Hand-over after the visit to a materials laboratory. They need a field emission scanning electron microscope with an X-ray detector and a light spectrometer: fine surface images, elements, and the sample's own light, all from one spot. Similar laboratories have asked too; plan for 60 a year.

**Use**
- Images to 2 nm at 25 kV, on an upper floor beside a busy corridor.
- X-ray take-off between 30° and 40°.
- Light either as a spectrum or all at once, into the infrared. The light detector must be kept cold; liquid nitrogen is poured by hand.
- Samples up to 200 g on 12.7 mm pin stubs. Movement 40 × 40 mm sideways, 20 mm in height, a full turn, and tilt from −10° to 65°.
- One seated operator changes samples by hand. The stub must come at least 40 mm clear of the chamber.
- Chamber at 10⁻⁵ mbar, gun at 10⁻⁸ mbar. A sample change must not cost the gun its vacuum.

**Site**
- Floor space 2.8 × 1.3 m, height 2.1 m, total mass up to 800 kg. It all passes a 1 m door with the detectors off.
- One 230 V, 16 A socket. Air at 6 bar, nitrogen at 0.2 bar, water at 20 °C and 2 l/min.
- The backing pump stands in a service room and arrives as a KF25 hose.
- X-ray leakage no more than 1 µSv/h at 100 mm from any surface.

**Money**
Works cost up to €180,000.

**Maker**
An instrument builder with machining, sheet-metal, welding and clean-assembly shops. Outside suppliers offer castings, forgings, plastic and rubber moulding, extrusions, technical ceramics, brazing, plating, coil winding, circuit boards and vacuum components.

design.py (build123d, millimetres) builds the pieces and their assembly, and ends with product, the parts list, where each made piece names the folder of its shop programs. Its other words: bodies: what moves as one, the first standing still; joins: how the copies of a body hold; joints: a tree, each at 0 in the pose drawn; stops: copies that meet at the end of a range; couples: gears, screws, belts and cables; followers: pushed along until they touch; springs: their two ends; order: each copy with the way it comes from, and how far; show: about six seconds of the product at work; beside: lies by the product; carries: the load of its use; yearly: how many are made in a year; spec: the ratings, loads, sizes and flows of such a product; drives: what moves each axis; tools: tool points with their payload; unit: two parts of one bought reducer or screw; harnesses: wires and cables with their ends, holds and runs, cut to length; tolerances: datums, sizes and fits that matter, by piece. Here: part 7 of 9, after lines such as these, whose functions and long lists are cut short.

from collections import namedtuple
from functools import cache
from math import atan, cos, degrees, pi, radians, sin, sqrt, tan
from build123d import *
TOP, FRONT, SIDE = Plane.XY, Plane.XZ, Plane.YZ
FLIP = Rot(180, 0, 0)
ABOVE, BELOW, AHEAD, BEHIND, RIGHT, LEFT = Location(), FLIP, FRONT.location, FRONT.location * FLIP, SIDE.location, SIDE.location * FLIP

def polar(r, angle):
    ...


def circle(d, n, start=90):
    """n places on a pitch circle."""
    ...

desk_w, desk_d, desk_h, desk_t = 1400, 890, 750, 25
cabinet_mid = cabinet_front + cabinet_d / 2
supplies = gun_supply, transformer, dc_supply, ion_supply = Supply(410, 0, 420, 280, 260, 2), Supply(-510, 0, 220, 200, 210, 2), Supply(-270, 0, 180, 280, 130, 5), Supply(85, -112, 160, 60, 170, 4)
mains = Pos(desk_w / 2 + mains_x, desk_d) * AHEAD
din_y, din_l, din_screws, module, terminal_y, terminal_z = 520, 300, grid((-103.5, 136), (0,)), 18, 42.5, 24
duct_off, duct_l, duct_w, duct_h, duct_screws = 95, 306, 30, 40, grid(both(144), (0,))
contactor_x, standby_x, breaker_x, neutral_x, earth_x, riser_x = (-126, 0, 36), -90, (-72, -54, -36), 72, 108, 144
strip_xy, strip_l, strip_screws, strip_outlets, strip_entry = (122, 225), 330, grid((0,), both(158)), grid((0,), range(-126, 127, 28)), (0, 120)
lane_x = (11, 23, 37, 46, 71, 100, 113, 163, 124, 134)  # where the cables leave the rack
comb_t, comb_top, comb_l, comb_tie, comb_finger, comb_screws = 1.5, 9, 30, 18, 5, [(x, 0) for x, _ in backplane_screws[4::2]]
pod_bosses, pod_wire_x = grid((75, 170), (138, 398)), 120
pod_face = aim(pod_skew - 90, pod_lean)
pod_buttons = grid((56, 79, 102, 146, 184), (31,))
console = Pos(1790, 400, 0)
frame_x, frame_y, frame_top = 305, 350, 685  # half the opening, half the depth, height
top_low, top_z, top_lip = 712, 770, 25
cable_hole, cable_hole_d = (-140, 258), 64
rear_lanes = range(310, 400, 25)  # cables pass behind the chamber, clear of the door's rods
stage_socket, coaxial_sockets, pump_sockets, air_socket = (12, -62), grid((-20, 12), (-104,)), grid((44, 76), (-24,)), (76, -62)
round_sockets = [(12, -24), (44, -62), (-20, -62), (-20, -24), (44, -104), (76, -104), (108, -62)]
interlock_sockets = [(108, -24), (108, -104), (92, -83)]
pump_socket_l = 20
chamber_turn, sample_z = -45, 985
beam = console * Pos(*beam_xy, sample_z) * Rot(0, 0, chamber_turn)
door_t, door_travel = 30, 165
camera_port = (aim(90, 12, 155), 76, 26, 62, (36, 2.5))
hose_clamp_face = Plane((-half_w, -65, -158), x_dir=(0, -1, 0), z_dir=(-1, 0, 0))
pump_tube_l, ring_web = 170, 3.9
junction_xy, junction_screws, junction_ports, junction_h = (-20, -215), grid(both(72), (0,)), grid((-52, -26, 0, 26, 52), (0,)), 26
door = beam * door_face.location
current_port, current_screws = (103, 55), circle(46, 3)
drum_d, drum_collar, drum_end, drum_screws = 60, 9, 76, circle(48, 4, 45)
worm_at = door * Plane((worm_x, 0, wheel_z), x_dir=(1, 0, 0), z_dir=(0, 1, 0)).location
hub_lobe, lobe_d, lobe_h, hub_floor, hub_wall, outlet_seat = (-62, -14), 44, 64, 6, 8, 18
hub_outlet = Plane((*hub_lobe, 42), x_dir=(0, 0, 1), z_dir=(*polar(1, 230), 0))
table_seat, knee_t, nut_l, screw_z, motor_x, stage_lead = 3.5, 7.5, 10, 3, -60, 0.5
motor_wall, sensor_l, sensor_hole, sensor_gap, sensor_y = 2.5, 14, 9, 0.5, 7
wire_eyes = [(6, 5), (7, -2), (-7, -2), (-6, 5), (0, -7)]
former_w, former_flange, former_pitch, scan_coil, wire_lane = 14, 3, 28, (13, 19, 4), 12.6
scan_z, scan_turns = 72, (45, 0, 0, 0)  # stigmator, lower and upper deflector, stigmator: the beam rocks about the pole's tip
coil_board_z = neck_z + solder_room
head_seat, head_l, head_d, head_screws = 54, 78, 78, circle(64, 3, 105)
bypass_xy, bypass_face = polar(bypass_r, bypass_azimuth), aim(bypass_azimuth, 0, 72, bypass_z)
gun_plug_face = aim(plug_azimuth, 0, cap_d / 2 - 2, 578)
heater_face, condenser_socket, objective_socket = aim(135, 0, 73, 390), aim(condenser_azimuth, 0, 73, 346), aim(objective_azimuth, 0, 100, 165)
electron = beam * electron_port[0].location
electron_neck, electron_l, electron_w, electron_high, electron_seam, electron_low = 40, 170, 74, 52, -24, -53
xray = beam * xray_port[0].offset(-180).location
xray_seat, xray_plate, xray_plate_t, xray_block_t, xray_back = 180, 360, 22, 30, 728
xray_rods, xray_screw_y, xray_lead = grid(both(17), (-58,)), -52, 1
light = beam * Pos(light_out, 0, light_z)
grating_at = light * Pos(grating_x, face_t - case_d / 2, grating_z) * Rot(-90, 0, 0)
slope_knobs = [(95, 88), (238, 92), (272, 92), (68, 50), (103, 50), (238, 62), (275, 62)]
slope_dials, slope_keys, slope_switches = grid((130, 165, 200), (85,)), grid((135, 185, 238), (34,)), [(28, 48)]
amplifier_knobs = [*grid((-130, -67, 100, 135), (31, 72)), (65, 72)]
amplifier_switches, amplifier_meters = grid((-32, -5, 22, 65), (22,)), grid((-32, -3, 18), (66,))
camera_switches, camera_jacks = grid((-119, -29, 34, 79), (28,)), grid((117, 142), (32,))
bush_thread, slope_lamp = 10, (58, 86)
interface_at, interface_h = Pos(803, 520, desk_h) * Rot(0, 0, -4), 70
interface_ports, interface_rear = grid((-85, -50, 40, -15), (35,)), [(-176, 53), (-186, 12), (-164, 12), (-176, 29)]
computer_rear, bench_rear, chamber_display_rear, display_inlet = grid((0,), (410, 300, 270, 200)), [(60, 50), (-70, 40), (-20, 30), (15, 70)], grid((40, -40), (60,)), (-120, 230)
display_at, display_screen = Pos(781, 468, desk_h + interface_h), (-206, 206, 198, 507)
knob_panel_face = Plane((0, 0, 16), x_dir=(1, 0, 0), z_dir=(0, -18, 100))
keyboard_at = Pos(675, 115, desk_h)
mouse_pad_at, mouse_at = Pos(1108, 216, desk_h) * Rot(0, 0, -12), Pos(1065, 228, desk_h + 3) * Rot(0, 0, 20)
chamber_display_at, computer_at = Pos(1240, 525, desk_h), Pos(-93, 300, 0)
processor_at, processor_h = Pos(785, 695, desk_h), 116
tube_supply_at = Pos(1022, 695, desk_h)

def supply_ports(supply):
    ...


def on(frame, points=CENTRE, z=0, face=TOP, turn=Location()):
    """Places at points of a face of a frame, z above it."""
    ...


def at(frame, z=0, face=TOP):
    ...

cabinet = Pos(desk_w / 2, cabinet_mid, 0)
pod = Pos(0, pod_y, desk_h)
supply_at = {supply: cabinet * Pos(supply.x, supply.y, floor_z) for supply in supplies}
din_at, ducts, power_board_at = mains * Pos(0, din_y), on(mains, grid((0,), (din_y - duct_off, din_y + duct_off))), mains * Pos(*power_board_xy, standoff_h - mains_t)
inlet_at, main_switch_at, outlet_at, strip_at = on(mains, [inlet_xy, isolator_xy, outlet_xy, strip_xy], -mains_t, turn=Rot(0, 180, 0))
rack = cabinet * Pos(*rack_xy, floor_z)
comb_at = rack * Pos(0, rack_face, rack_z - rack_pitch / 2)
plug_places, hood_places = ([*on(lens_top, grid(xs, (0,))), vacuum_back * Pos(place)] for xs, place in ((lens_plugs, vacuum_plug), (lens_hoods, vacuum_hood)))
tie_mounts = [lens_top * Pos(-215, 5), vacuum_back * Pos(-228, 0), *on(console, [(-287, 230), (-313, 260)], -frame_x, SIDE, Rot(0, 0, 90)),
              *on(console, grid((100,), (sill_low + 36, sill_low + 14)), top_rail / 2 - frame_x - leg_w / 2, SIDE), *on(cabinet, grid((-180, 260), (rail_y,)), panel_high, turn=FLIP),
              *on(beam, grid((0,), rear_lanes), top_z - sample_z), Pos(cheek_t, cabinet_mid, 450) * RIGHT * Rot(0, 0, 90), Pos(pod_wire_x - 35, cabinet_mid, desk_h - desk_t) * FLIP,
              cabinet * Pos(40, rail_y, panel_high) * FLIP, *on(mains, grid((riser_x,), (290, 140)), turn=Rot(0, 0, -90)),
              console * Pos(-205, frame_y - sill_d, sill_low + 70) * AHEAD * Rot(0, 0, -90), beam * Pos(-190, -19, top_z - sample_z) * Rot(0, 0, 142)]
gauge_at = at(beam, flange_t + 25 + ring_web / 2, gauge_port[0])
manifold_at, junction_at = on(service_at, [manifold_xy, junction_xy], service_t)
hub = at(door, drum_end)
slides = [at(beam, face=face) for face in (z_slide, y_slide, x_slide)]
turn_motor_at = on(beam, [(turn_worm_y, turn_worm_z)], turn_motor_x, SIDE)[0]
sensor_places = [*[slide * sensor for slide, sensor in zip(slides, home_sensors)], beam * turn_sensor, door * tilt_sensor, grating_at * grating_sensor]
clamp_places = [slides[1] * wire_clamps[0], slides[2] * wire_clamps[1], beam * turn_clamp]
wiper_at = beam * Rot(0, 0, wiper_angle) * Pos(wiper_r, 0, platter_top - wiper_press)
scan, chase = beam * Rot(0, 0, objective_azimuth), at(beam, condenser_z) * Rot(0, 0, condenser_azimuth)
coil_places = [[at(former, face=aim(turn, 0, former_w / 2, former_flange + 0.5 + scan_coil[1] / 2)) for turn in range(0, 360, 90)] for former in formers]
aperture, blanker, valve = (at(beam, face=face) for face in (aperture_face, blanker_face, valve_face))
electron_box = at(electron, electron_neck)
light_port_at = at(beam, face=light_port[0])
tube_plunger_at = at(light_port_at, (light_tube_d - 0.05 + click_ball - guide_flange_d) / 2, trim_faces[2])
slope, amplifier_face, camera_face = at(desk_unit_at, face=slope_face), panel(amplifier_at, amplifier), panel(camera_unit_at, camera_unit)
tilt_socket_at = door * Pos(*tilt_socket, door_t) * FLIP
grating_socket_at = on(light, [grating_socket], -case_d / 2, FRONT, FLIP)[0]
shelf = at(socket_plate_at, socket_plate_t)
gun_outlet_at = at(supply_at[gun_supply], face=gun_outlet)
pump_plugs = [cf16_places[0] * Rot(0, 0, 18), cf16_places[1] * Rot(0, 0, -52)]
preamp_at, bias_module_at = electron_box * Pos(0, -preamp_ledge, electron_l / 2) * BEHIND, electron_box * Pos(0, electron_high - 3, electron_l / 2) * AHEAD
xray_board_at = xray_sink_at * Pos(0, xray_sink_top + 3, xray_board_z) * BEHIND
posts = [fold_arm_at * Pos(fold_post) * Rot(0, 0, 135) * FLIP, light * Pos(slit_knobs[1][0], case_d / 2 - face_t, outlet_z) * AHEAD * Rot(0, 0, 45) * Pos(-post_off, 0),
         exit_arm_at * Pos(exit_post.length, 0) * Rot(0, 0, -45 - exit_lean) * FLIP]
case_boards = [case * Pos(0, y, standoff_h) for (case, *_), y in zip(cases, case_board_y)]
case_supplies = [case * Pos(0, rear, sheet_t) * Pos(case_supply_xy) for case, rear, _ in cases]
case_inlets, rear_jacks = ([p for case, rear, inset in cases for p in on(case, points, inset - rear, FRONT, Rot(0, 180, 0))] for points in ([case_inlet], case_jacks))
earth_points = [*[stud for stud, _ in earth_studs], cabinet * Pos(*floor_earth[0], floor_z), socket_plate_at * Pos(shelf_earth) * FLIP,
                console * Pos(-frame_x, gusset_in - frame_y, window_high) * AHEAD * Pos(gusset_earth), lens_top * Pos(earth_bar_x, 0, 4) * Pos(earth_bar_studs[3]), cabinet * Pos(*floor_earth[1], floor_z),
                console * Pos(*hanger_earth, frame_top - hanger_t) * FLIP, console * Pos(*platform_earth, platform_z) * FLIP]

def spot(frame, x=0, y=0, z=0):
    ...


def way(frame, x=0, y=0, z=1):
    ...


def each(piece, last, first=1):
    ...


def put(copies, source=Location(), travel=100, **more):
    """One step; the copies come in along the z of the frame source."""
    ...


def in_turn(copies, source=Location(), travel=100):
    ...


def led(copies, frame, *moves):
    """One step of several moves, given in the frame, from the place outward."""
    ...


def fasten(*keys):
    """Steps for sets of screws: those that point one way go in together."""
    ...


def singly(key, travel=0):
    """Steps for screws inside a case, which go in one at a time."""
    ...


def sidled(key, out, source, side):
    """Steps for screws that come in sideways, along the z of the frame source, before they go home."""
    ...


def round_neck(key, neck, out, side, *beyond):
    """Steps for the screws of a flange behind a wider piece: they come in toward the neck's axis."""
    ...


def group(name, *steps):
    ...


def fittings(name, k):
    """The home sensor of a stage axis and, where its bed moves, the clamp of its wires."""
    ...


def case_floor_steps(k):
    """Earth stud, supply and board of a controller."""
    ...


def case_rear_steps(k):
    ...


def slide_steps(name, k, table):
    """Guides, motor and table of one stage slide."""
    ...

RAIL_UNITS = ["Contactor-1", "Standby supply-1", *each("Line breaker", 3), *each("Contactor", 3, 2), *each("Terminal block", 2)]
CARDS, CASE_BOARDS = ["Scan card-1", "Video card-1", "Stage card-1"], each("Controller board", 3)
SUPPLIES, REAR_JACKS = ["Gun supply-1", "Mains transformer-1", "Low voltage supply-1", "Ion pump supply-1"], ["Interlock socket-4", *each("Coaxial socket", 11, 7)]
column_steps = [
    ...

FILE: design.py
    *in_turn(["Nose seal-2", "Valve bonnet-1", "Gate stem seal-1", "@gate"], valve, 150),
    group("bypass", *in_turn(["Bypass tube-1", "Bypass elbow-1"]), put("Nose seal-3", BELOW, 20), put("Nose seal-4", at(beam, face=bypass_face) * FLIP, 20)),
    put("@bypass", at(beam, face=bypass_face)), *fasten("bypass flange", "bypass elbow"),
]

door_steps = [
    put("Door-1"), put("Port seal-4", door, 40),
    put("@drum", door * FLIP, 100), put(["Tilt bearing outer-2", "Tilt bearing inner-2"], door, 70), *fittings("t", 5), *in_turn(["Tilt wheel-1", "Index pin-1"], door, 60), *fasten("tilt wheel"),
    put("@worm", door * LEFT, 150), *fasten("worm blocks"), put("@tilt motor", worm_at), *fasten("tilt bracket", "coupling"),
    put("Tilt cover-1", door, 60), *fasten("tilt cover"), put("Stage hub-1", door, 30), *fasten("hub"), put("Conduit fitting-1", at(hub, face=hub_outlet), 30),
    *in_turn([each("Board stud", 3), "Hub board-1"], door, 80), *fasten("hub board"), put("@hub lid", door, 30), *fasten("hub lid"),
    *in_turn(["Nose seal-1", "Current flange-1"], door, 30), *fasten("current flange"), *in_turn(["Stem seal-3", "Coaxial socket-1"], door, 30),
    put(each("Door rod", 2), door * FLIP, 30), *fasten("door rods"), put(each("Handle post", 2), door, 30), put("Door handle-1", door, 30), *fasten("handle"),
    put("Tilt cradle-1", door * FLIP, 30), *fasten("cradle"), put("Wire guide-1", door * FLIP, 30),
    *slide_steps("z", 1, "Stage knee-1"), *slide_steps("y", 2, "Y table-1"), *slide_steps("x", 3, "X table-1"),
    put("Platter sleeve-1", ABOVE, 30), put(["Platter bearing outer-1", "Platter bearing inner-1"], ABOVE, 30), put(["Turn wheel-1", "Turn worm-1"], ABOVE, 30), put("Stage platter-1", ABOVE, 30),
    put(["Turn motor-1", "Turn motor shaft-1"], turn_motor_at * FLIP, 40), *fittings("r", 4), *in_turn(["Wiper post-1", "Wiper-1"], ABOVE, 30), *fasten("wiper"),
    *in_turn(["Stub holder-1", "Pin stub-1"], ABOVE, 30), *fasten("stub"),
]

detector_steps = [
    group("electron detector", put("Detector flange-1"), put("Collector tube-1", electron * FLIP, 20), put(each("Bias feedthrough", 2), electron, 60), *in_turn(["Light guide-1", "Collector ring-1", "Collector cage-1"], electron * FLIP, 140)),
    *in_turn(["Port seal-1", "@electron detector"], electron, 140), *fasten("electron port"),
    put("Detector housing-1", electron, 30), *sidled("detector housing", 14, electron * AHEAD, 80), put("Bias module-1", electron * AHEAD, 90), led("Photomultiplier-1", electron, (0, 0, 14), (0, -60, 0)),
    group("preamplifier", put("Preamplifier case-1"), put("Preamplifier board-1", preamp_at, 30), *fasten("preamplifier board")),
    put("Round socket-3", electron, 20), *fasten("detector socket"), put("@preamplifier", electron * AHEAD, 30), *singly("preamplifier", 40),
    group("x-ray finger", put("X-ray sensor-1"), *in_turn(["Cold rod-1", "X-ray finger-1", "X-ray front block-1"], xray, 480), *in_turn(["Bellows-2", "X-ray slide plate-1"], xray * FLIP, 450)),
    group("x-ray detector", put("@x-ray finger"), put(each("X-ray rod", 2), xray, 160), put(each("X-ray bush", 2), xray),
          put("X-ray bridge-1", xray), *fasten("bridge"), put(["X-ray motor-1", "X-ray screw-1", "X-ray nut-1"], xray), *fasten("x-ray nut"),
          led("X-ray motor bracket-1", xray, (0, 0, -3), (0, 60, 0)), *fasten("x-ray motor"), put("X-ray heat sink-1", xray, 150), *round_neck("heat sink", xray, 42, 60), *fasten("x-ray bracket"),
          put("X-ray board-1", xray_board_at, 30), *fasten("x-ray board"), *in_turn(["X-ray shell-1", "X-ray end cap-1"], xray, 280), *fasten("end cap"), put("Round socket-4", xray, 20)),
    *in_turn(["Small port seal-4", "X-ray port tube-1"], xray, 60), *fasten("x-ray port"), *in_turn(["Small port seal-5", "@x-ray detector"], xray, 360), *round_neck("slide plate", xray, 27, 70),
    group("grating drive", put("Grating bracket-1"), put(["Grating motor-1", "Grating shaft-1"], grating_at), *fasten("grating motor"),
          put("Grating holder-1", grating_at, 30), *fasten("grating holder"), put("Grating-1", grating_at, 60), *fittings("g", 6)),
    group("fold arm", put("Fold arm-1"), put("Mirror post-1", posts[0], 20), *fasten("entrance post")),
    group("exit arm", put("Exit arm-1"), put("Mirror post-3", posts[2], 20), *fasten("direct post")),
    group("middle face", put("Middle face-1"), *[put([f"Lever bush-{k}", f"Mirror lever-{k}"], light * AHEAD, 40) for k in (1, 2)], *in_turn(["@exit arm", each("Slit", 2), "@fold arm"], light * BEHIND), *fasten("fold arm", "exit arm"),
          put("@grating drive", grating_at, 30), *fasten("grating bracket"), put([*each("Slit micrometer", 2), "Wavelength counter-1"], light * AHEAD, 30)),
    group("case back", put("Case back-1"), put("Mirror post-2", posts[1], 20), *fasten("exit post")),
    group("roof", put("Case deck-2"), put(each("Focus mirror", 2), BELOW, 30)),
    group("elbow", put("Detector elbow-1"), put("Elbow mirror-1", travel=160), *fasten("elbow mirror"), put("Elbow cap-1", light * RIGHT, 20), put("Elbow cap-2", light * AHEAD, 20),
          put("Cryostat tube-1", travel=20), *singly("cryostat tube", 110)),
    group("far wall", put("Far wall-1"), put("@elbow", light * RIGHT, 30), *fasten("elbow"), put("Elbow mirror-2", light * LEFT, 30), *fasten("direct mirror")),
    group("mirror", put("Light tube-1"), put("Collector mirror-1", light * LEFT, 30), *in_turn(["Tube window-1", "Mirror carriage-1"], light * RIGHT, 30), *fasten("carriage"), put("Mirror screw-1", light * RIGHT, 200)),
    group("mirror guide", *in_turn(["Mirror guide-1", "Nose seal-6"], light * LEFT, 50), put(["Ball plunger-2", "Plunger ball-2"], tube_plunger_at, 15)),
    group("light port", *in_turn(["Light port tube-1", "Small port seal-6", "@mirror guide"], light * RIGHT), *singly("mirror return", 45), *singly("mirror trim", 45)),
    group("spectrometer", put("Near wall-1"),
          *in_turn(["Case deck-1", "@roof", "@case back"], light * BEHIND, 150), *in_turn(["@middle face", "Lower face-1", "Upper face-1"], light * AHEAD, 150), *fasten("near wall"), put("Round socket-13", grating_socket_at, 20),
          *in_turn(["Light spacer-1", "@light port"], light * LEFT, 50), *fasten("light flange"), put("@mirror", light * RIGHT, 400),
          put("@far wall", light * RIGHT, 50), *fasten("far wall"), put("Mirror knob-1", light * RIGHT, 30)),
    put(["Lab jack-1", "Current amplifier-1"]), put(each("Packing block", 2)),
    *in_turn(["Port seal-2", "@spectrometer"], light * RIGHT, 250), *round_neck("light port", light_port_at, 20, 70),
    put(["Cryostat-1", "Cryostat wrap-1", "Filler vessel-1"]), put("Funnel-1"),
]

desk_top_steps = [
    group("sloped panel", put("Desk unit skin-1"), put([*each("Panel knob", 7), *each("Counting dial", 3), *each("Panel switch", 12, 10), "Panel switch-1", "Panel lamp-1"], slope, 30), put(each("Bush nut", 20, 6), slope * FLIP, 20), *case_rear_steps(1)),
    group("desk unit", put("Desk unit base-1"), *case_floor_steps(1), put(each("Tie bar", 4)), *fasten("tie bars"), put("@sloped panel"), *fasten("desk unit skin"), put(each("Rubber foot", 4), BELOW, 20)),
    group("amplifier", put("Amplifier chassis-1"), put("Amplifier fascia-1", AHEAD, 20), put([*each("Panel knob", 16, 8), *each("Panel switch", 5, 2), *each("Bar meter", 3)], AHEAD, 30),
          put(each("Bush nut", 36, 21), BEHIND, 20), *case_rear_steps(2), *case_floor_steps(2), put("Amplifier hood-1", ABOVE, 120), *fasten("amplifier hood"), put(each("Rubber foot", 8, 5), BELOW, 20)),
    group("camera unit", put("Camera unit chassis-1"), put([*each("Panel switch", 9, 6), *each("Coaxial socket", 6, 5)], AHEAD, 30),
          put(each("Bush nut", 42, 37), BEHIND, 20), *case_rear_steps(3), *case_floor_steps(3), put("Camera unit hood-1"), *fasten("camera unit hood"), put(each("Rubber foot", 12, 9), BELOW, 20)),
    *in_turn(["@desk unit", "@amplifier", "@camera unit", *each("Pulse processor", 2)]),
    put(["Tube supply-1", "Scan interface-1", "Keyboard-1", "Mouse pad-1"]), put("Mouse-1"), put("Chamber display-1"),
    put("Knob panel-1"), put([*each("Small knob", 8), "Large knob-1"], knob_panel_face.location, 20), put(["Display stand-1", "Display-1"]), put(["Computer-1", "Computer bezel-1"], LEFT),
]

# Wiring


def socket(copy, by, frame, z=0, **more):
    """A cable's end on a socket whose mouth lies z along the frame's axis."""
    return {"on": copy, "by": by, "at": spot(frame, z=z), "out": way(frame), "row": way(frame, 1, 0, 0), **more}


def header(board, k, **more):
    """A cable's end on a connector of a board."""
    return {"board": board, "ref": f"J{k}", **more}


def pads_of(board, k):
    """An end that is soldered or housed once its wires are threaded."""
    return header(board, k, fitted_in_place=True)


def by_way(frame, *points):
    return [spot(frame, *p) for p in points]


def down_to(place):
    """Through the hole in the console's top, on the side of a socket of the shelf."""
    lane = ((shelf * Pos(*place)).position - (console * Pos(*cable_hole)).position) / 4.5
    return by_way(console * Pos(*cable_hole), (lane.X, lane.Y, top_z), (lane.X, lane.Y, frame_top - 20))


def lead(name, kind, d, first, last, length, route):
    """One ready-made cable between two sockets."""
    return {"name": name, "ends": {"a": first, "b": last}, "runs": [["a", length, *route, "b"]], "cables": [{"kind": kind, "d": d, "from": "a", "to": "b"}]}


def tied_on(harness, k):
    """A ready-made cable whose way names a tie."""
    return {**harness, "holds": {"tie": tied(k, harness["cables"][0]["d"])}}


def column_lead(name, kind, d, first, copy, place, high, length, *route):
    """A cable from the column or the chamber to the socket shelf in the console."""
    return lead(name, kind, d, first, socket(copy, first["by"], shelf * Pos(*place), high), length, by_way(beam, *route) + down_to(place))


def desk_lead(name, kind, d, plug, first, port, length, *route):
    return lead(name, kind, d, first, socket("Scan interface-1", plug, on(interface_at, interface_ports, 206, SIDE)[port]), length, route)


def motor_leads(name, nets, wire, amps, first, motor, outlet, route, by="lead", **more):
    """Twisted wires from the pins of a socket to a motor."""
    colours = ("red", "blue", "orange", "black", "white", "yellow")
    return {
        "name": name, "ends": {"pins": first, "motor": socket(motor, by, outlet, pitch=1.6)}, "runs": [{"via": ["pins", *route, "motor"], "cover": "twisted"}],
        "wires": [[net, f"pins.{pin}", f"motor.{pin}", f"{wire} {colour}", amps] for pin, (net, colour) in enumerate(zip(nets, colours), 1)], **more,
    }


def hold(by, frame, x=0, y=0, z=0, along=(0, 0, 1)):
    """A piece that grips the bundle; without one, a breakout."""
    return {**({"by": by} if by else {}), "at": spot(frame, x, y, z), "along": way(frame, *along)}


def dressed(*via):
    return {"via": list(via), "dressed": True}


def strand(nets, first, last, wire, amps, start=1, end=1):
    """One wire for each net, from the pins of one end, counted from start, to those of another, counted from end."""
    colours = ("red", "blue", "orange", "black", "white", "yellow")
    return [[net, f"{first}.{start + k}", f"{last}.{end + k}", f"{wire} {colours[(start + k - 1) % 6]}", amps] for k, net in enumerate(nets)]


def round_pins(frame, count, d):
    """Solder cups on a ring, for the back of a round connector."""
    return {str(k): spot(frame, x, y) for k, (x, y) in enumerate(circle(d, count), 1)}


def sensor_end(k):
    return socket(f"Home sensor-{k}", "lead", sensor_places[k - 1] * Pos(sensor_l, 0, 2) * RIGHT, pitch=0.8)


def stage_leads(k, motor, outlet, loop, to_motor, to_sensor):
    """The feedthrough's own leads: through the tilt drum and the wire guide, in a loop to a clamp on the moving bed, and on to motor and home sensor."""
    axis, eye = "ZYXR"[k], door * Pos(*wire_eyes[k])
    return {
        "name": f"{axis} motor", "after": "Wiper-1",
        "ends": {"pins": feedthrough_end(eye), "motor": socket(motor, "solder", outlet, pitch=1.6), "sensor": sensor_end(k + 1)},
        "holds": {"guide": hold("Wire guide-1", eye, z=-drum_collar - 3), "clamp": hold(f"Wire clamp-{k}", clamp_places[k - 1], z=1.05, along=(0, 1, 0))},
        "runs": [{"via": ["pins", 76, "guide", loop[0], *by_way(beam, *loop[1:]), "clamp"], "cover": "twisted"},
                 dressed("clamp", to_motor[0], *by_way(beam, *to_motor[1:]), "motor"), dressed("clamp", to_sensor[0], *by_way(beam, *to_sensor[1:]), "sensor")],
        "wires": strand([f"{axis}_{phase}" for phase in PHASES], "pins", "motor", STAGE_WIRE, 0.5) + strand(sensor_nets(axis), "pins", "sensor", STAGE_WIRE, 0.01, 5),
    }


def feedthrough_end(eye):
    return socket("Stage feedthrough-1", "lead", at(eye, drum_end - 14) * FLIP, pitch=0.9)


def sensor_nets(axis):
    return ["+5V", "GND", f"{axis}_HOME"]


def coil_end(level, k):
    """The two leads of a flat coil, where they leave its round end toward the notch."""
    wide, long, thick = scan_coil
    frame = coil_places[level][k] * Pos(0, (long - wide) / 2, thick / 2) * Rot(0, 0, -45) * Pos(0, wide / 2) * BEHIND
    return socket(f"Scan coil-{4 * level + k + 1}", "lead", frame, pitch=0.7)


def scan_leads(k):
    """The leads of four coils, one over the other, up their notches to the coil board."""
    lane = scan * Rot(0, 0, 45 + 90 * k)
    tops = [scan_z + (level + 1) * former_pitch + former_flange / 2 for level in range(4)]
    pair = "XY"[k % 2]
    nets = [(f"STIG_A{k}", f"STIG_A{k + 1}"), (f"STIG_B{k}", f"STIG_B{k + 1}"), *[(f"{deck}_{pair}{k // 2}", f"{deck}_{pair}{k // 2 + 1}") for deck in ("LOWER", "UPPER")]]
    return {
        "name": f"Scan coils {k + 1}", "after": "Coil board-1",
        "ends": {"board": header("Coil board-1", k + 1), **{f"c{level}": coil_end(level, k) for level in range(4)}},
        "holds": {f"n{level}": hold(None, lane, wire_lane, 0, tops[level]) for level in (1, 2, 3)},
        "runs": [dressed("c0", 42, *by_way(lane, (10.5, 6, tops[0] - 4.5), (wire_lane, 0, tops[0] - 2.5), (wire_lane, 0, tops[0] + 5)), "n1", former_pitch, "n2", former_pitch, "n3", 30, *by_way(lane, (wire_lane + 1, 0, coil_board_z + 7), (20, 0, coil_board_z + 10)), "board"),
                 *[dressed(f"c{level}", 10, f"n{level}") for level in (1, 2, 3)]],
        "wires": [wire for n, level in enumerate((0, 3, 1, 2)) for wire in strand(nets[n], "board", f"c{level}", COIL_WIRE, 0.3, 2 * n + 1)],
    }


def lens_coil_end(copy, frame, r, z):
    return socket(copy, "lead", frame * Pos(r, 0, z) * RIGHT, pitch=1.2)


def link(name, after, first, last, nets, wire, amps, length, *route):
    """Loose wires between two ends; they are bent by hand where a way is given."""
    return {"name": name, "after": after, "ends": {"a": first, "b": last}, "runs": [{"via": ["a", length, *route, "b"], "dressed": bool(route)}], "wires": strand(nets, "a", "b", wire, amps)}


def condenser_pins(first, last):
    """Some solder cups of the condenser's socket."""
    frame = at(beam, -6, condenser_socket) * FLIP
    cups = list(round_pins(frame, len(condenser_nets), 7).values())[first - 1:last]
    return socket("Round socket-1", "solder", frame, pins={str(k): cup for k, cup in enumerate(cups, 1)}, at=[sum(v) / len(cups) for v in zip(*cups)])


def hose(name, colour, first, last, length, *route):
    """A hose in the console, between two fittings: each a copy, its frame and the height of its mouth."""
    return lead(name, f"{colour} PU hose", 6, *[socket(copy, "fitting", frame, z) for copy, frame, z in (first, last)], length, by_way(console, *route))


def junction_lead(name, k, first, length, *route):
    """A ready-made cable from a valve, gauge or pump to the junction box."""
    return lead(name, "black cable", 5, first, socket("Junction box-1", first["by"], junction_at * Pos(*junction_ports[k]), junction_h), length, by_way(console, *route))


def interlock_socket(k):
    return socket(f"Interlock socket-{k}", "M8 4", shelf * Pos(*interlock_sockets[k - 1]), 12, fitted_in_place=True, keyed="label")


def motor_side(slide, side):
    return slides[slide] * Pos(motor_x - 22, 10 * side, screw_z) * Rot(-90 * side, 0, 0)


def pins_of(copy, place):
    return socket(copy, "solder", place * FLIP, 6, pitch=1.4)


def loom(name, ends, runs, wires=(), cables=(), **more):
    """A harness whose runs get their lengths from the cut list."""
    return {"name": name, "ends": ends, "runs": [run if isinstance(run, dict) else {"via": run} for run in runs], "wires": list(wires), "cables": list(cables), **more}


def cut(looms):
    """Writes the free lengths of the cut list into the runs."""
    for harness in looms:
        lengths = iter(cut_list.get(harness["name"], ()))
        for run in harness["runs"]:
            *stops, last = run["via"]
            run["via"] = [item for stop in stops for item in ([stop, next(lengths, 0)] if isinstance(stop, str) else [stop])] + [last]
    return looms


def cable(nets, first, last, size, amps, start=1, end=1):
    """A sheathed cable with one core for each net, coloured to DIN 47100."""
    colours = ("white", "brown", "green", "yellow", "grey", "pink", "blue", "red", "black", "violet")
    return {"kind": f"{len(nets)}x{size} grey cable", "from": first, "to": last, "cores": [[net, str(start + k), str(end + k), colours[k % 10], amps] for k, net in enumerate(nets)]}


def coax(net, first, last, d=2.8):
    return {"kind": "black coax", "d": d, "from": first, "to": last, "cores": [[net, "1", "1", "white", 0.01], ["GND", "2", "2", "black", 0.01]]}


def jumper(name, first, last, nets, wire, amps, *route, **more):
    """Loose wires between two ends."""
    return loom(name, {"a": first, "b": last}, [["a", *route, "b"]], strand(nets, "a", "b", wire, amps), **more)


def twisted(harness):
    """Its loose wires are twisted together."""
    return {**harness, "runs": [{**run, "cover": "twisted"} for run in harness["runs"]]}


def board_lead(name, board, k, last, wire, amps, *route, **more):
    """Loose wires from a board's connector."""
    return jumper(name, header(board, k, keyed="label"), last, nets_of(board, k), wire, amps, *route, **more)


def sheathed(name, first, last, kind, *route, **more):
    """One cable between two ends: a made-up one, or a ready-made one by its name and diameter."""
    return loom(name, {"a": first, "b": last}, [["a", *route, "b"]], cables=[kind if isinstance(kind, dict) else {"kind": kind[0], "d": kind[1], "from": "a", "to": "b"}], **more)


def rack_cable(name, k, last, size, amps, *route):
    return sheathed(name, header(BACKPLANE, k, keyed="label"), last, cable(nets_of(BACKPLANE, k), "a", "b", size, amps), *by_way(cabinet, *route), after="@mains panel")


def nets_of(board, k):
    return headers[board][k - 1].nets


def cups(copy, frame, depth, count, d=7):
    """The solder cups on the back of a round socket."""
    back = at(frame, -depth) * FLIP
    return socket(copy, "solder", back, pins=round_pins(back, count, d))


def shelf_cups(copy, count):
    kind, k = copy.split("-")
    places, depth, d = {"Round socket": ([None] * 4 + round_sockets, 6, 7), "Coaxial socket": ([None] * 2 + coaxial_sockets, 10, 4),
                        "Interlock socket": (interlock_sockets, 10, 4), "Stage socket": ([stage_socket], 8, 14)}[kind]
    return cups(copy, shelf * Pos(places[int(k) - 1]), depth, count, d)


def earth_ring(k, turn=0, **more):
    """A ring on an earth point; the wire leaves at an angle round the stud."""
    stud = at(earth_points[k - 1], 0.8)
    return {"on": f"Earth washer-{k + 1}", "by": "ring M4", "at": spot(stud, z=-0.8), "out": way(stud, *polar(1, turn), 0), "row": way(stud), **more}


def supply_port(supply, k, by, **more):
    copy = dict(zip(supplies, SUPPLIES))[supply]
    return socket(copy, by, supply_at[supply] * Pos(supply_ports(supply)[k]) * Rot(0, 0, 90), supply.high + 5, **more)


def rear_socket(copy, by, frame, place, y):
    return socket(copy, by, on(frame, [place], -y, FRONT, FLIP)[0])


def bench_socket(unit, k, by):
    copy, frame = (("Pulse processor-1", processor_at), ("Pulse processor-2", at(processor_at, processor_h)), ("Tube supply-1", tube_supply_at))[unit]
    return rear_socket(copy, by, frame, bench_rear[k], 194)


def interface_socket(k, by):
    return rear_socket("Scan interface-1", by, interface_at, interface_rear[k], 143)


def computer_socket(k, by):
    return rear_socket("Computer-1", by, computer_at, computer_rear[k], 436)


def tied(k, d):
    """A bundle on a tie mount."""
    return {"tie": f"Tie mount-{k}", "at": spot(tie_mounts[k - 1], z=5 + d / 2), "along": way(tie_mounts[k - 1], 1, 0, 0)}


def behind_chamber(name, lane, first, last, place, kind, *route):
    """A cable that is tied down behind the chamber on its way to the socket shelf."""
    y, z = rear_lanes[lane], top_z - sample_z + 4
    onward = by_way(beam, (-160, y - 10, z), (-255 - 12 * lane, y - 150, z + 40))
    return sheathed(name, first, last, kind, *by_way(beam, *route), "tie", *onward, *down_to(place), holds={"tie": tied(9 + lane, 5)})


def rack_tie(lane, d):
    return {"tie": "Cable comb-1", "at": spot(comb_at, lane_x[lane], comb_tie, comb_top + (d + 1) / 2), "along": way(BEHIND)}


def floor_lane(lane):
    """From the notch in the cabinet's back, along the floor and under the console's rear sill."""
    x, y, entry = rack.position.X + lane_x[lane], desk_d + 150 - 15 * lane, 1800 - 34 * lane
    return [[x, desk_d + 5, 95], [x + 25, y - 25, 25], [x + 110, y, 10], [entry - 150, y, 10], [entry - 15, desk_d - 70, 10], [entry, 720, 25]]

def mains_loom():
    """Each duct has a breakout at every slot that is used; the wires of a terminal row go straight to the nearest."""
    units = dict(zip(("k1", "standby", "q1", "q2", "q3", "k2", "k3", "n", "pe"), zip(RAIL_UNITS, sorted([*contactor_x, standby_x, *breaker_x, neutral_x, earth_x]))))
    rows = {"top": (1, BEHIND), "low": (-1, AHEAD)}
    late, ends, holds, runs = {"after": "@mains panel"}, {}, {}, []
    for row, (side, turn) in rows.items():
        for name, (copy, x) in units.items():
            ends[f"{name} {row}"] = socket(copy, "ferrule", din_at * Pos(x, side * terminal_y, terminal_z) * turn, pitch=8)
            if (row, name) == ("top", "k1"):
                runs.append(dressed("top standby", spot(din_at, x, duct_off, terminal_z), "k1 top"))
            else:
                holds[f"{row} {name}"] = hold(None, din_at, x, side * duct_off, terminal_z, (1, 0, 0))
                runs.append(dressed(f"{row} {name}", f"{name} {row}"))
        holds[f"{row} riser"] = hold(None, din_at, riser_x, side * duct_off, terminal_z, (1, 0, 0))
        runs.append(dressed(*[key for key in holds if key.startswith(row)]))
    ends |= {
        "inlet": socket("Mains inlet-1", "spade 6.3", inlet_at * FLIP, 40, pitch=10), "switch": socket("Main switch-1", "spade 6.3", main_switch_at * FLIP, 40, pins=round_pins(at(main_switch_at, -40), 4, 16)),
        "stud": earth_ring(1, 90), "board": header("Power board-1", 1), "outlet": socket("Bake outlet-1", "spade 6.3", outlet_at * FLIP, 24, pitch=10),
        "strip": socket("Outlet strip-1", "ferrule", strip_at * Pos(strip_entry) * FLIP, 6, pitch=4), "floor": earth_ring(5, 160, **late),
        "primary": supply_port(transformer, 0, "ferrule", pitch=9, **late), "secondary": supply_port(transformer, 1, "ferrule", pitch=9, **late),
        "dc": supply_port(dc_supply, 0, "C13", keyed="label", **late), "gun": supply_port(gun_supply, 0, "C13", **late),
    }
    holds |= {"entry": hold(None, mains, -100, 345, 85, (0, 1, 0)), **{f"t{k}": {**tied(k, 6), **late} for k in (7, 15, 8)}, **{f"t{k}": tied(k, 3) for k in (16, 17)}}
    for first, *points, last in (
        ("top riser", "low riser"), ("top riser", (175, din_y + duct_off, 28), (240, 655, 15), "t7"),
        ("low k1", (-126, 390, terminal_z), (-100, 372, 85), "entry"), ("entry", (-126, 310, 85), "switch"), ("entry", (-100, 240, 85), (-126, 205, 85), "inlet"), ("entry", (-90, 320, 60), (-90, 290, 3), "stud"),
        ("low q1", (-72, 385, terminal_z), (-45, 340, 130), "primary"), ("low q3", (-36, 385, terminal_z), (-13, 340, 130), "secondary"), ("low k2", (0, 385, terminal_z), (0, 360, 50), (0, 332, 50), "board"),
        ("low k3", (36, 385, terminal_z), (147, 300, 90), "dc"), ("low n", (72, 385, terminal_z), (72, 350, 65), (72, 310, 65), "outlet"), ("low pe", (108, 385, terminal_z), (122, 360, 30), (122, 345, 30), "strip"),
        ("low riser", (riser_x, 385, terminal_z), "t16"), ("t16", "t17"), ("t17", (riser_x, 105, 12), (150, 85, 34), (280, 80, 34), "floor"),
    ):
        runs.append(dressed(first, *by_way(mains, *points), last))
    runs.append({**dressed("t7", "t15", "t8", *by_way(mains, (850, 655, 15), (875, 450, 90)), "gun"), "cover": "sleeve"})
    circuits = (  # each earth wire has a terminal of its own; two wires elsewhere are of one size, in a twin ferrule
        ("2.5", 13, [("L", "inlet.1", "switch.1"), ("N", "inlet.2", "switch.2"), ("L_ON", "switch.4", "k1 low.1"), ("N_ON", "switch.3", "k1 low.2"), ("L_MAIN", "k1 top.1", "primary.1"), ("N_MAIN", "k1 top.2", "primary.2"),
                     ("L_OUT", "secondary.1", "q3 low.1", "q2 low.1", "q1 low.1"), ("N_OUT", "secondary.2", "n low.1"), ("PE", "inlet.3", "stud.1", "pe low.1"), ("PE", "pe low.2", "primary.3"), ("PE", "pe low.3", "floor.1")]),
        ("1", 3, [("L_SUPPLIES", "q1 top.1", "dc.1"), ("L_SUPPLIES", "q1 top.1", "gun.1"), ("N_OUT", "n low.2", "dc.2"), ("N_OUT", "n low.3", "gun.2"), ("PE", "pe top.1", "dc.3"), ("PE", "pe top.2", "gun.3"),
                  ("L_DESK", "q2 top.1", "k2 top.1"), ("N_OUT", "n top.1", "k2 top.2"), ("L_STRIP", "k2 low.1", "strip.1"), ("N_STRIP", "k2 low.2", "strip.2"), ("PE", "pe top.3", "strip.3"), ("PE", "pe top.4", "outlet.3"),
                  ("L_HEAT", "q3 top.1", "k3 top.1"), ("N_OUT", "n top.2", "k3 top.2"), ("L_OUTLET", "k3 low.1", "outlet.1"), ("N_OUTLET", "k3 low.2", "outlet.2")]),
        ("2.5", 0.1, [("L_ON", "k1 low.1", "standby low.1"), ("N_ON", "k1 low.2", "standby low.2")]),
        ("0.34", 0.4, [("+24V", "standby top.1", "board.1"), ("GND", "standby top.2", "board.2"), ("COIL_FEED", "board.3", "k3 top.3", "k2 top.3", "k1 top.3"),
                       ("MAINS_ON", "board.4", "k1 low.3"), ("DESK_ON", "board.5", "k2 low.3"), ("BAKE_ON", "board.6", "k3 low.3")]),
    )
    colours = {"L": "brown", "N": "blue", "P": "green-yellow"}
    wires = [[net, a, b, f"{size} mm2 600 V {colours.get(net[0], 'red')}", 0 if net == "PE" else amps] for size, amps, chains in circuits for net, *pins in chains for a, b in zip(pins, pins[1:])]
    wires.append(["N_OUT>PE", "n low.4", "pe low.4", "2.5 mm2 600 V green-yellow", 0])  # earths the secondary, so that a fault trips its breaker
    return loom("Mains", ends, runs, wires, holds=holds, after="Power board-1")


def pod_loom():
    """Up through the desk's top, and along the backs of the buttons."""
    backs = [at(place, -18) * FLIP for place in on(pod, pod_buttons, face=pod_face)]
    copies = ["On button-1", "Standby button-1", "Off button-1", *each("Vacuum button", 2)]
    ends = {"board": header("Power board-1", 2, after="@mains panel", fitted_in_place=True), **{key: socket(copy, "solder", back, pitch=3) for key, copy, back in zip(KEYS, copies, backs)}}
    holds = {f"{key} fork": hold(None, back, z=30, along=(1, 0, 0)) for key, back in zip(KEYS[:-1], backs)}
    runs = [dressed("board", *by_way(mains, (-46, 300, 60), (-99, 330, 200), (-205, 390, 200)), "cheek", [12, cabinet_mid, 660], [58, cabinet_mid, 706], "top",
                    *by_way(Pos(pod_wire_x, cabinet_mid, desk_h), (0, 0, -30), (0, 0, 15)), spot(pod, 20, 138, 18), spot(backs[0], -25, 0, 30), *holds, spot(backs[-1], z=30), KEYS[-1]),
            *[dressed(f"{key} fork", key) for key in KEYS[:-1]]]
    wires = [wire for k, key in enumerate(KEYS) for wire in strand(nets_of("Power board-1", 2)[3 * k:3 * k + 3], "board", key, "AWG26", 0.4, 3 * k + 1)]
    return loom("Pod buttons", ends, runs, wires, holds={**holds, "cheek": tied(13, 5), "top": tied(14, 5)}, after="Pod lid-1")


def box_plug(k):
    return socket(("Lens box-1", "Lens box-1", "Vacuum box back-1")[k - 1], "Mini-Fit 6", plug_places[k - 1], 22, drawn=f"Power plug-{k}", keyed="coding pins")


def box_hood(k):
    return socket(("Lens box-1", "Lens box-1", "Vacuum box back-1")[k - 1], "D-sub 25", hood_places[k - 1] * Pos(-27, 0, 24) * Rot(0, 0, -40 * (k < 3)) * LEFT, drawn=f"Signal hood-{k}", keyed="coding pins")


def box_lead(name, board, k, copy, place, wire, amps, *route):
    """The leads of a panel socket, inside its swing box."""
    count = len(nets_of(board, k))
    return board_lead(name, board, k, socket(copy, "lead", place * FLIP, 8, pitch=min(3, 36 / count)), wire, amps, *route, after=copy if board == "Lens board-1" else "@vacuum back")


def pots(count):
    """Level and offset of one amplifier stage after another."""
    return [("+15V", f"OFFSET{k // 2}", "-15V") if k % 2 else (f"STAGE{k // 2}", f"LEVEL{k // 2}", "GND") for k in range(count)]


def pairs(name, count):
    return [(f"{name}{k}", "GND") for k in range(count)]


def controls(*kinds):
    """A panel's controls, those of a kind from left to right: copy, the frame of its lugs, and their nets."""
    return [(copy, at(place, -depth) * FLIP, pins) for copies, places, depth, nets in kinds for (copy, place), pins in zip(sorted(zip(copies, places), key=lambda control: round(control[1].position.X)), nets)]


def case_looms(k):
    name, board, supply = CASES[k], CASE_BOARDS[k], f"Case supply-{k + 1}"
    ends = {"inlet": socket(f"Case inlet-{k + 1}", "spade 4.8", case_inlets[k] * FLIP, 24, pitch=9), "supply": socket(supply, "ferrule", at(case_supplies[k], 15) * LEFT, 46, pitch=8), "stud": earth_ring(k + 2, -45)}
    wires = [[net, a, b, f"0.75 mm2 {colour}", 0.1] for net, a, b, colour in
             (("L", "inlet.3", "supply.3", "brown"), ("N", "inlet.2", "supply.2", "blue"), ("PE", "inlet.1", "stud.1", "green-yellow"), ("PE", "stud.1", "supply.1", "green-yellow"))]
    return [
        loom(f"{name} mains", ends, [dressed("inlet", "fork", "supply"), dressed("fork", "stud")], wires, holds={"fork": hold(None, case_supplies[k], -92, -12, 24, (1, -1, 0))}, after=board),
        board_lead(f"{name} supply", board, 1, socket(supply, "ferrule", at(case_supplies[k], 15) * RIGHT, 46, pitch=8), "AWG22", 0.3, spot(case_boards[k], 60, 40, 36), after=board),
        *[twisted(jumper(f"{name} {role}", header(board, n + 2, keyed="label"), cups(REAR_JACKS[2 * k + n], rear_jacks[2 * k + n], 10, count, 4), nets_of(board, n + 2)[:count], "AWG26", 0.05,
                         spot(case_boards[k], 82 + 31 * n, 50, 42), after=board)) for n, (role, count) in enumerate((("input", 2 if k else 4), ("output", 2)))],
        *[board_lead(f"{name} control {n}", board, control_row.index(nets) + 4, socket(copy, "lead", back, pitch=2), "AWG28", 0.02, after=board) for n, (copy, back, nets) in enumerate(case_controls[k], 1)],
    ]


def desk_cord(name, k, last, *route):
    """A mains cord from the outlet strip."""
    outlet = strip_at * Pos(strip_outlets[k])
    return sheathed(f"{name} cord", socket("Outlet strip-1", "C13", outlet, 40), last, MAINS_CORD, spot(outlet, 0, 25, 230 - 10 * k), *map(list, route))


PHASES = ("A1", "A2", "B1", "B2")
STAGE_WIRE, COIL_WIRE = "AWG30 PTFE flex", "AWG32 PTFE"
vacuum_nets = [f"{motor}_{phase}" for motor in "XYZR" for phase in PHASES] + ["X_HOME", "Y_HOME", "Z_HOME", "R_HOME", "+5V", "GND"]
stage_nets = [*vacuum_nets, "KNOB_DATA", "KNOB_CLOCK", "KNOB_CALL", "GND"]
scan_nets = ["STIG_A0", "STIG_A4", "STIG_B0", "STIG_B4", *[f"{deck}_{pair}{end}" for deck in ("LOWER", "UPPER") for pair in "XY" for end in (0, 2)]]
objective_nets = ["OBJECTIVE_IN", "OBJECTIVE_OUT"]
condenser_nets = [f"{coil}_{end}" for coil in ("C2", "C1", "ALIGN0", "ALIGN1", "ALIGN2", "ALIGN3") for end in ("IN", "OUT")]
objective_back = at(beam, -6, objective_socket) * FLIP
conduit_back, feedthrough_face = at(hub, outlet_seat - 12, hub_outlet) * FLIP, at(door, drum_end)
z_eye, home_eye = door * Pos(*wire_eyes[0]), door * Pos(*wire_eyes[4])
heater = at(beam, face=heater_face)

BACKPLANE, KEYS, MAINS_CORD = "Backplane-1", ("ON", "STANDBY", "OFF", "PUMP", "VENT"), ("black mains cord", 6)
BUS = ["BUS_A", "BUS_B"]  # RS-485, from the scan card to the power, lens and vacuum boards and to the gun supply
CASES = ("Desk unit", "Amplifier", "Camera unit")
rail_nets, lens_rails = ["+24V_IN", "GND", "+5V", "GND", "+15V_IN", "-15V_IN"], ["+15V", "+15V", "GND", "GND", "-15V", "-15V"]
tilt_nets, grating_nets = ["TILT_M1", "TILT_M2", "TILT_A", "TILT_B", *sensor_nets("TILT")], [*[f"GRATING_{phase}" for phase in PHASES], *sensor_nets("GRATING"), "COUNT_STEP", "COUNT_DIR"]
detector_nets, lens_nets = ["+15V", "GND", "-15V", "GAIN", "BIAS", "HV_ENABLE", "VIDEO", "GND"], [*BUS, "SCAN_X", "GND", "SCAN_Y", "GND"]
pumping_nets = ["+24V", "GND", *BUS, "HV_ENABLE"]
# What the vacuum board reads and switches, by the socket that it comes from
watched = {"Round socket-9": ["+24V", "GND", "GAUGE", "GAUGE_ON"], "Interlock socket-1": ["+24V", "CAP_SHUT"], "Interlock socket-2": ["+24V", "VALVE_OPEN", "VALVE_SHUT"],
           "Interlock socket-3": ["+24V", "GND", "DOOR_SHUT"], "Junction box-1": ["PILOT", "FORELINE", "VENT", "TURBO_RUN", "TURBO_READY", "GND", "PIRANI", "GND"]}
watched_nets = sum(watched.values(), [])
# The backplane's connectors that go to the shelf: socket, cores and amps; the last two are coaxial
shelf_feeds = {6: ("Stage socket-1", 0.14, 0.5), 7: ("Round socket-10", 0.25, 0.6), 8: ("Round socket-11", 0.14, 0.4), 9: ("Round socket-7", "0.14 screened", 0.1), 10: ("Coaxial socket-4",), 11: ("Coaxial socket-3",)}
xray_nets = ["+15V", "GND", "-15V", "SENSOR_BIAS", "PULSE", "GND", "TEMPERATURE", "RESET", "COOLER_IN", "COOLER_OUT"]
case_controls = [
    controls((each("Panel knob", 7) + each("Counting dial", 3), on(slope, slope_knobs + slope_dials), 14, pots(10)), ([*each("Panel switch", 12, 10), "Panel switch-1"], on(slope, slope_keys + slope_switches), 16, pairs("SWITCH", 4)),
             (["Panel lamp-1"], on(slope, [slope_lamp]), 14, [("+15V", "GND")])),
    controls((each("Panel knob", 16, 8), on(amplifier_face, amplifier_knobs, 1), 14, pots(9)), (each("Panel switch", 5, 2), on(amplifier_face, amplifier_switches, 1), 16, pairs("SWITCH", 4)),
             (each("Bar meter", 3), on(amplifier_face, amplifier_meters, 1), 14, pairs("METER", 3))),
    controls((each("Panel switch", 9, 6), on(camera_face, camera_switches), 16, pairs("SWITCH", 4)), (each("Coaxial socket", 6, 5), on(camera_face, camera_jacks), 10, pairs("JACK", 2))),
]
# The boards' connectors, J1 onward: JST family, nets, the place of pin 1 and the turn
Header = namedtuple("Header", "kind nets at turn", defaults=[0])
switches, meters = pairs("SWITCH", 4), pairs("METER", 3)
control_row = [nets for two in zip(pots(10), [switches[0], ("+15V", "GND"), switches[1], *meters, *switches[2:], *pairs("JACK", 2)]) for nets in two]
case_headers = [Header("XH", ("+15V", "GND", "-15V"), (55, 26)), Header("PH", ("SIGNAL_IN", "GND", "+15V", "-15V"), (80, 26)), Header("PH", ("SIGNAL_OUT", "GND"), (112, 26)),
                *[Header("PH", nets, (12 * k - 116, -19)) for k, nets in enumerate(control_row)]]
headers = {
    "Power board-1": [Header("XH", ["+24V", "GND", "COIL_FEED", "MAINS_ON", "DESK_ON", "BAKE_ON"], (-1, 32)),
                      Header("PH", [net for key in KEYS for net in ("+24V", "COIL_FEED" if key == "OFF" else f"KEY_{key}", f"LAMP_{key}")], (-41, -14), 90),
                      Header("PH", [*BUS, "GND"], (42, -20), 90), Header("XH", ["+24V", "MAINS_ON"], (20, -33))],
    BACKPLANE: [Header("VH", rail_nets, (14, -40)), Header("XH", ["+24V_FAN", "GND"], (-4, -40)), Header("PH", [*BUS, "GND"], (62, -40)), Header("PH", ["ION_1", "GND", "ION_2", "GND"], (90, -40)),
                Header("PH", [*BUS, "HV_ENABLE", "GND"], (115, -40)), Header("PHD", stage_nets, (59, 2)), Header("PH", tilt_nets, (65, -14)), Header("PH", grating_nets, (35, 10)), Header("PH", detector_nets, (64, 18)),
                Header("PH", ["BLANK", "GND"], (58, 34)), Header("PH", ["SPECIMEN", "GND"], (78, 34)), Header("PH", lens_nets, (95, 26)), Header("XH", ["+24V_VACUUM", *pumping_nets[1:]], (108, 42)),
                Header("PH", ["SIGNAL_OUT", "GND"], (122, 24)), Header("USB", ["VBUS", "USB_N", "USB_P", "GND", "GND"], (130, 0))],
    "Lens board-1": [Header("VH", lens_rails, (48, -60)), Header("PH", lens_nets, (82, -60)), Header("XH", scan_nets + objective_nets, (112, -56)), Header("PH", condenser_nets, (196, -60))],
    "Vacuum board-1": [Header("XH side", pumping_nets, (-113, 30), 270), Header("PHD side", watched_nets, (-115, -13), 270)],
    "Preamplifier board-1": [Header("PH", detector_nets, (-7, -45)), Header("PH", ["+15V", "GND", "GAIN", "ANODE"], (-3, -33)), Header("PH", ["+15V", "BIAS_RETURN", "BIAS"], (19, -38), 90)],
    "X-ray board-1": [Header("PH side", xray_nets, (-9, -37)), Header("wires", ["COOLER_IN", "COOLER_OUT", "BIAS_FILTERED", "GND", "CHARGE", "+5V", "TEMPERATURE", "RESET"], (0, 48))],
    **dict.fromkeys(CASE_BOARDS, case_headers),
}

# Supplies: 230 V 16 A by "Mains" through the main switch, a 16 A breaker, to the fused standby supply (24 V for the power board, the pod's buttons,
# the contactors and the panel's fan) and through contactor 1 to the isolating transformer; the red button breaks all coils.
# Behind it, 6 A each: the gun supply (30 kV 200 uA, filament 2.4 A) with the low voltage supply (24 V 14 A, 15 V 6 A and 2 A the other way, 5 V 1 A);
# through contactor 2 the outlet strip of the desk units; through contactor 3 the bake outlet (1.3 A).
# The low voltage supply feeds the backplane with the rack's fan, the ion pump supply, the junction box, and the lens board by "Lens trunk".
# Fuses at the backplane's inlet: cards 3 A, fan 0.5 A, vacuum board with its gauges and interlocks 1 A, 15 V either way 1 A.
# The cards reach the shelf by "Console trunk"; the vacuum board reaches backplane, shelf and junction box by "Vacuum trunk".
# Through the socket shelf: stage steppers (0.5 A a phase), knobs and home switches by "Stage"; tilt motor (0.6 A)
# by "Tilt"; grating motor, its home sensor and the counter by "Spectrometer"; lens and scan coils (0.8 A at most) by "Condenser" and "Objective"; ion pumps (5 kV); the column valve
# (air at 6 bar); gauge, blanker, specimen current and electron detector by the cables of their names; the
# gun cap's switch, the door's sensor and the valve's reed switches (24 V), which release the high voltage.
# Through the junction box (24 V): turbo pump (7.5 A), foreline valve (0.4 A), vent and pilot valves (0.1 A), Pirani gauge.
# At the service plate: air 6 bar for isolators and column valve, nitrogen 0.2 bar, water 1 l/min.
# The X-ray detector's cooler, slide motor and signal go straight to the pulse processor.
harnesses = [
    tied_on(lead("Gun", "black high voltage cable", 12,
                 socket("Cable head-1", "mould", at(beam, face=gun_plug_face), 30), socket("Gun supply-1", "mould", gun_outlet_at, 30, drawn="Gun plug-1"), 1545,
                 [*by_way(beam, (-122, 120, 548), (-145, 185, 450), (-160, 230, 300), (-180, 245, 140), (-230, 215, -10), (-292, 140, -115)), *by_way(console, (-158, 268, top_z), (-158, 268, 665), (-205, 282, 480)),
                  "tie", 1030, *by_way(console, (-210, 305, 80), (-240, 380, 24), (-420, 600, 24), (-620, 640, 90), (-680, 560, 190))]), 18),
    {
        "name": "Stage",
        "ends": {"hub": socket("Stage hub-1", "M23 26", at(hub, outlet_seat + 14, hub_outlet), drawn="Conduit fitting-1"), "shelf": socket("Stage socket-1", "M23 26", shelf * Pos(*stage_socket), 18)},
        "holds": {"clamp": {"by": "Hose clamp-1", "at": spot(at(beam, 11, hose_clamp_face)), "along": way(beam, 0, 1, 0)}},
        "runs": [{"via": ["hub", 520, *by_way(beam, (-125, -250, -110), (-160, -310, -190), (-225, -290, -203), (-205, -170, -185)), "clamp",
                          560, *by_way(beam, (-205, 20, -135), (-265, 70, -140)), *down_to(stage_socket), "shelf"], "cover": "grey conduit 16"}],
        "wires": [[net, f"hub.{pin}", f"shelf.{pin}", "AWG24 flex grey", 0.6] for pin, net in enumerate(stage_nets, 1)],
    },
    column_lead("Specimen current", "black coax", 4, socket("Coaxial socket-1", "BNC", door * Pos(*current_port), door_t + 18), "Coaxial socket-3", coaxial_sockets[0], 12, 1375,
                (100, -238, 10), (85, -250, -90), (30, -270, -185), (-60, -330, -212), (-160, -350, -212), (-265, -250, -212), (-285, -90, -205), (-295, 10, -170)),
    column_lead("Blanker", "black coax", 4, socket("Coaxial socket-2", "BNC", blanker, head_l + 74), "Coaxial socket-4", coaxial_sockets[1], 12, 1080,
                (-210, -180, 230), (-228, -100, 190), (-225, 20, 165), (-235, 72, 90), (-265, 75, -40)),
    column_lead("Condenser", "black cable", 6, socket("Round socket-1", "push-pull 12", at(beam, face=condenser_socket), 10), "Round socket-5", round_sockets[0], 10, 1070,
                (-95, 140, 315), (-90, 215, 130), (-135, 210, -10), (-240, 130, -90)),
    column_lead("Objective", "black cable", 7, socket("Round socket-2", "push-pull 14", at(beam, face=objective_socket), 10), "Round socket-6", round_sockets[1], 10, 925,
                (-60, 195, 140), (-80, 235, 30), (-150, 215, -70), (-240, 125, -115)),
    column_lead("Electron detector", "black cable", 5, socket("Round socket-3", "push-pull 8", electron_box * Pos(0, 14, electron_l), 10), "Round socket-7", round_sockets[2], 10, 810,
                (-422, 10, 145), (-405, 50, 90), (-335, 65, 35), (-303, 65, -60)),
    column_lead("Bake heater", "white silicone cable", 4, socket("Heater socket-1", "push-pull 3", at(beam, face=heater_face), 22), "Round socket-8", round_sockets[3], 10, 1155,
                (-128, 112, 365), (-140, 125, 305), (-105, 190, 220), (-110, 245, 80), (-170, 225, -40), (-260, 140, -110)),
    column_lead("Gauge", "grey cable", 5, socket("Vacuum gauge-1", "push-pull 6", gauge_at, 110 + ring_web / 2), "Round socket-9", round_sockets[4], 10, 1300,
                (255, 300, -110), (130, 355, -210), (-160, 372, -212), (-275, 200, -170)),
    column_lead("Upper ion pump", "grey coax", 5, socket("Pump feedthrough-1", "BNC", on(pump_plugs[0], [(0, 30)], 104, FRONT)[0], drawn="Ion pump plug-1"), "Pump socket-1", pump_sockets[0], pump_socket_l, 1142,
                (-50, 130, 280), (-60, 255, 130), (-110, 265, -50), (-230, 160, -130)),
    column_lead("Lower ion pump", "grey coax", 5, socket("Pump feedthrough-2", "BNC", on(pump_plugs[1], [(0, 30)], 104, FRONT)[0], drawn="Ion pump plug-2"), "Pump socket-2", pump_sockets[1], pump_socket_l, 1422,
                (125, 135, 185), (115, 215, 40), (70, 300, -140), (-30, 335, -212), (-170, 325, -210), (-255, 180, -160)),
    column_lead("Tilt", "blue flex cable", 4.5, socket("Round socket-12", "push-pull 8", tilt_socket_at, 10), "Round socket-10", round_sockets[5], 10, 1130,
                (-120, -62, 168), (-180, -20, 165), (-205, 70, 115), (-215, 150, 20), (-262, 150, -90)),
    lead("X-ray detector", "black flex cable", 7,
         socket("Round socket-4", "push-pull 14", xray * Pos(0, xray_screw_y, xray_back), 10, exit=way(xray, 0, -1, 0)), bench_socket(0, 0, "push-pull 14"), 2230,
         by_way(beam, (-495, 495, 280), (-500, 498, 100), (-500, 498, -300)) + [[1650, 1070, 330], [1200, 1020, 300], [880, 985, 620]]),
    lead("Chamber camera", "black coax", 5,
         socket("Chamber camera-1", "BNC", at(beam, 114, camera_port[0])), rear_socket("Chamber display-1", "BNC", chamber_display_at, chamber_display_rear[0], 251), 1060,
         by_way(beam, (-40, 350, 30), (-220, 370, -150)) + [[1540, 830, 790], [1350, 870, 790]]),
    desk_lead("Mouse", "white USB cable", 3, "USB-A", socket("Mouse-1", "lead", mouse_at * Pos(0, 59, 10) * BEHIND), 1, 290, [1040, 335, 756], [1095, 420, 755]),
    desk_lead("Keyboard", "black USB cable", 3.5, "USB-A", socket("Keyboard-1", "lead", keyboard_at * Pos(190, 172, 10) * BEHIND), 0, 300, [900, 335, 756], [1060, 375, 764]),
    desk_lead("Display", "black HDMI cable", 6, "HDMI", socket("Display stand-1", "HDMI", display_at * Pos(70, 40, 179) * BELOW), 2, 390, [900, 525, 870], [1060, 570, 850]),
    motor_leads("Z motor", [f"Z_{phase}" for phase in PHASES], STAGE_WIRE, 0.5, feedthrough_end(z_eye), "Stage motor-1", motor_side(0, -1),
                [76, "guide", 80, *by_way(beam, (14, -80, 12), (28, -85, 34))], "solder", after="Wiper-1", holds={"guide": hold("Wire guide-1", z_eye, z=-drum_collar - 3)}),
    {
        "name": "Z home", "after": "Home sensor-1", "ends": {"pins": feedthrough_end(home_eye), "sensor": sensor_end(1)}, "holds": {"guide": hold("Wire guide-1", home_eye, z=-drum_collar - 3)},
        "runs": [["pins", 76, "guide"], dressed("guide", 98, *by_way(slides[0], (-27, -4.5, 0), (-20, -10.2, 2), (38, -10.2, 2), (45, -4, 2), (45, 4, 2)), "sensor")],
        "wires": strand(sensor_nets("Z"), "pins", "sensor", STAGE_WIRE, 0.01),
    },
    stage_leads(1, "Stage motor-2", motor_side(1, 1), (270, (24, -74, 2), (48, -70, -30), (42, -60, -70), (40, 0, -72), (42, 38, -66)), (43, (17, 50, -63), (17, 76, -62)), (21, (12, 51, -63))),
    stage_leads(2, "Stage motor-3", motor_side(2, -1), (150, (-24, -74, 2), (-62, -78, -12), (-56, -56, -42)), (43, (-50, -17, -47), (-76, -17, -46)), (21, (-51, -12, -47))),
    stage_leads(3, "Turn motor-1", at(turn_motor_at * FLIP, 32), (150, (-22, -72, 12), (-52, -62, 4), (-36, -48, -20)), (59, (-34, -12, -25), (-56, 4, -23), (-58, 14, -21)), (28, (-33, -10, -25), (-36, -3, -25))),
    {
        "name": "Specimen lead", "after": "Wiper-1",
        "ends": {"wiper": socket("Wiper-1", "solder", wiper_at * Pos(5, 0, 0.6) * RIGHT), "socket": socket("Coaxial socket-1", "solder", door * Pos(*current_port, door_t - 4) * FLIP)},
        "runs": [["socket", 230, *by_way(beam, (100, -90, 55), (85, -50, 55), (50, -45, 10)), "wiper"]],
        "wires": [["SPECIMEN", "socket.1", "wiper.1", f"{STAGE_WIRE} white", 0.001]],
    },
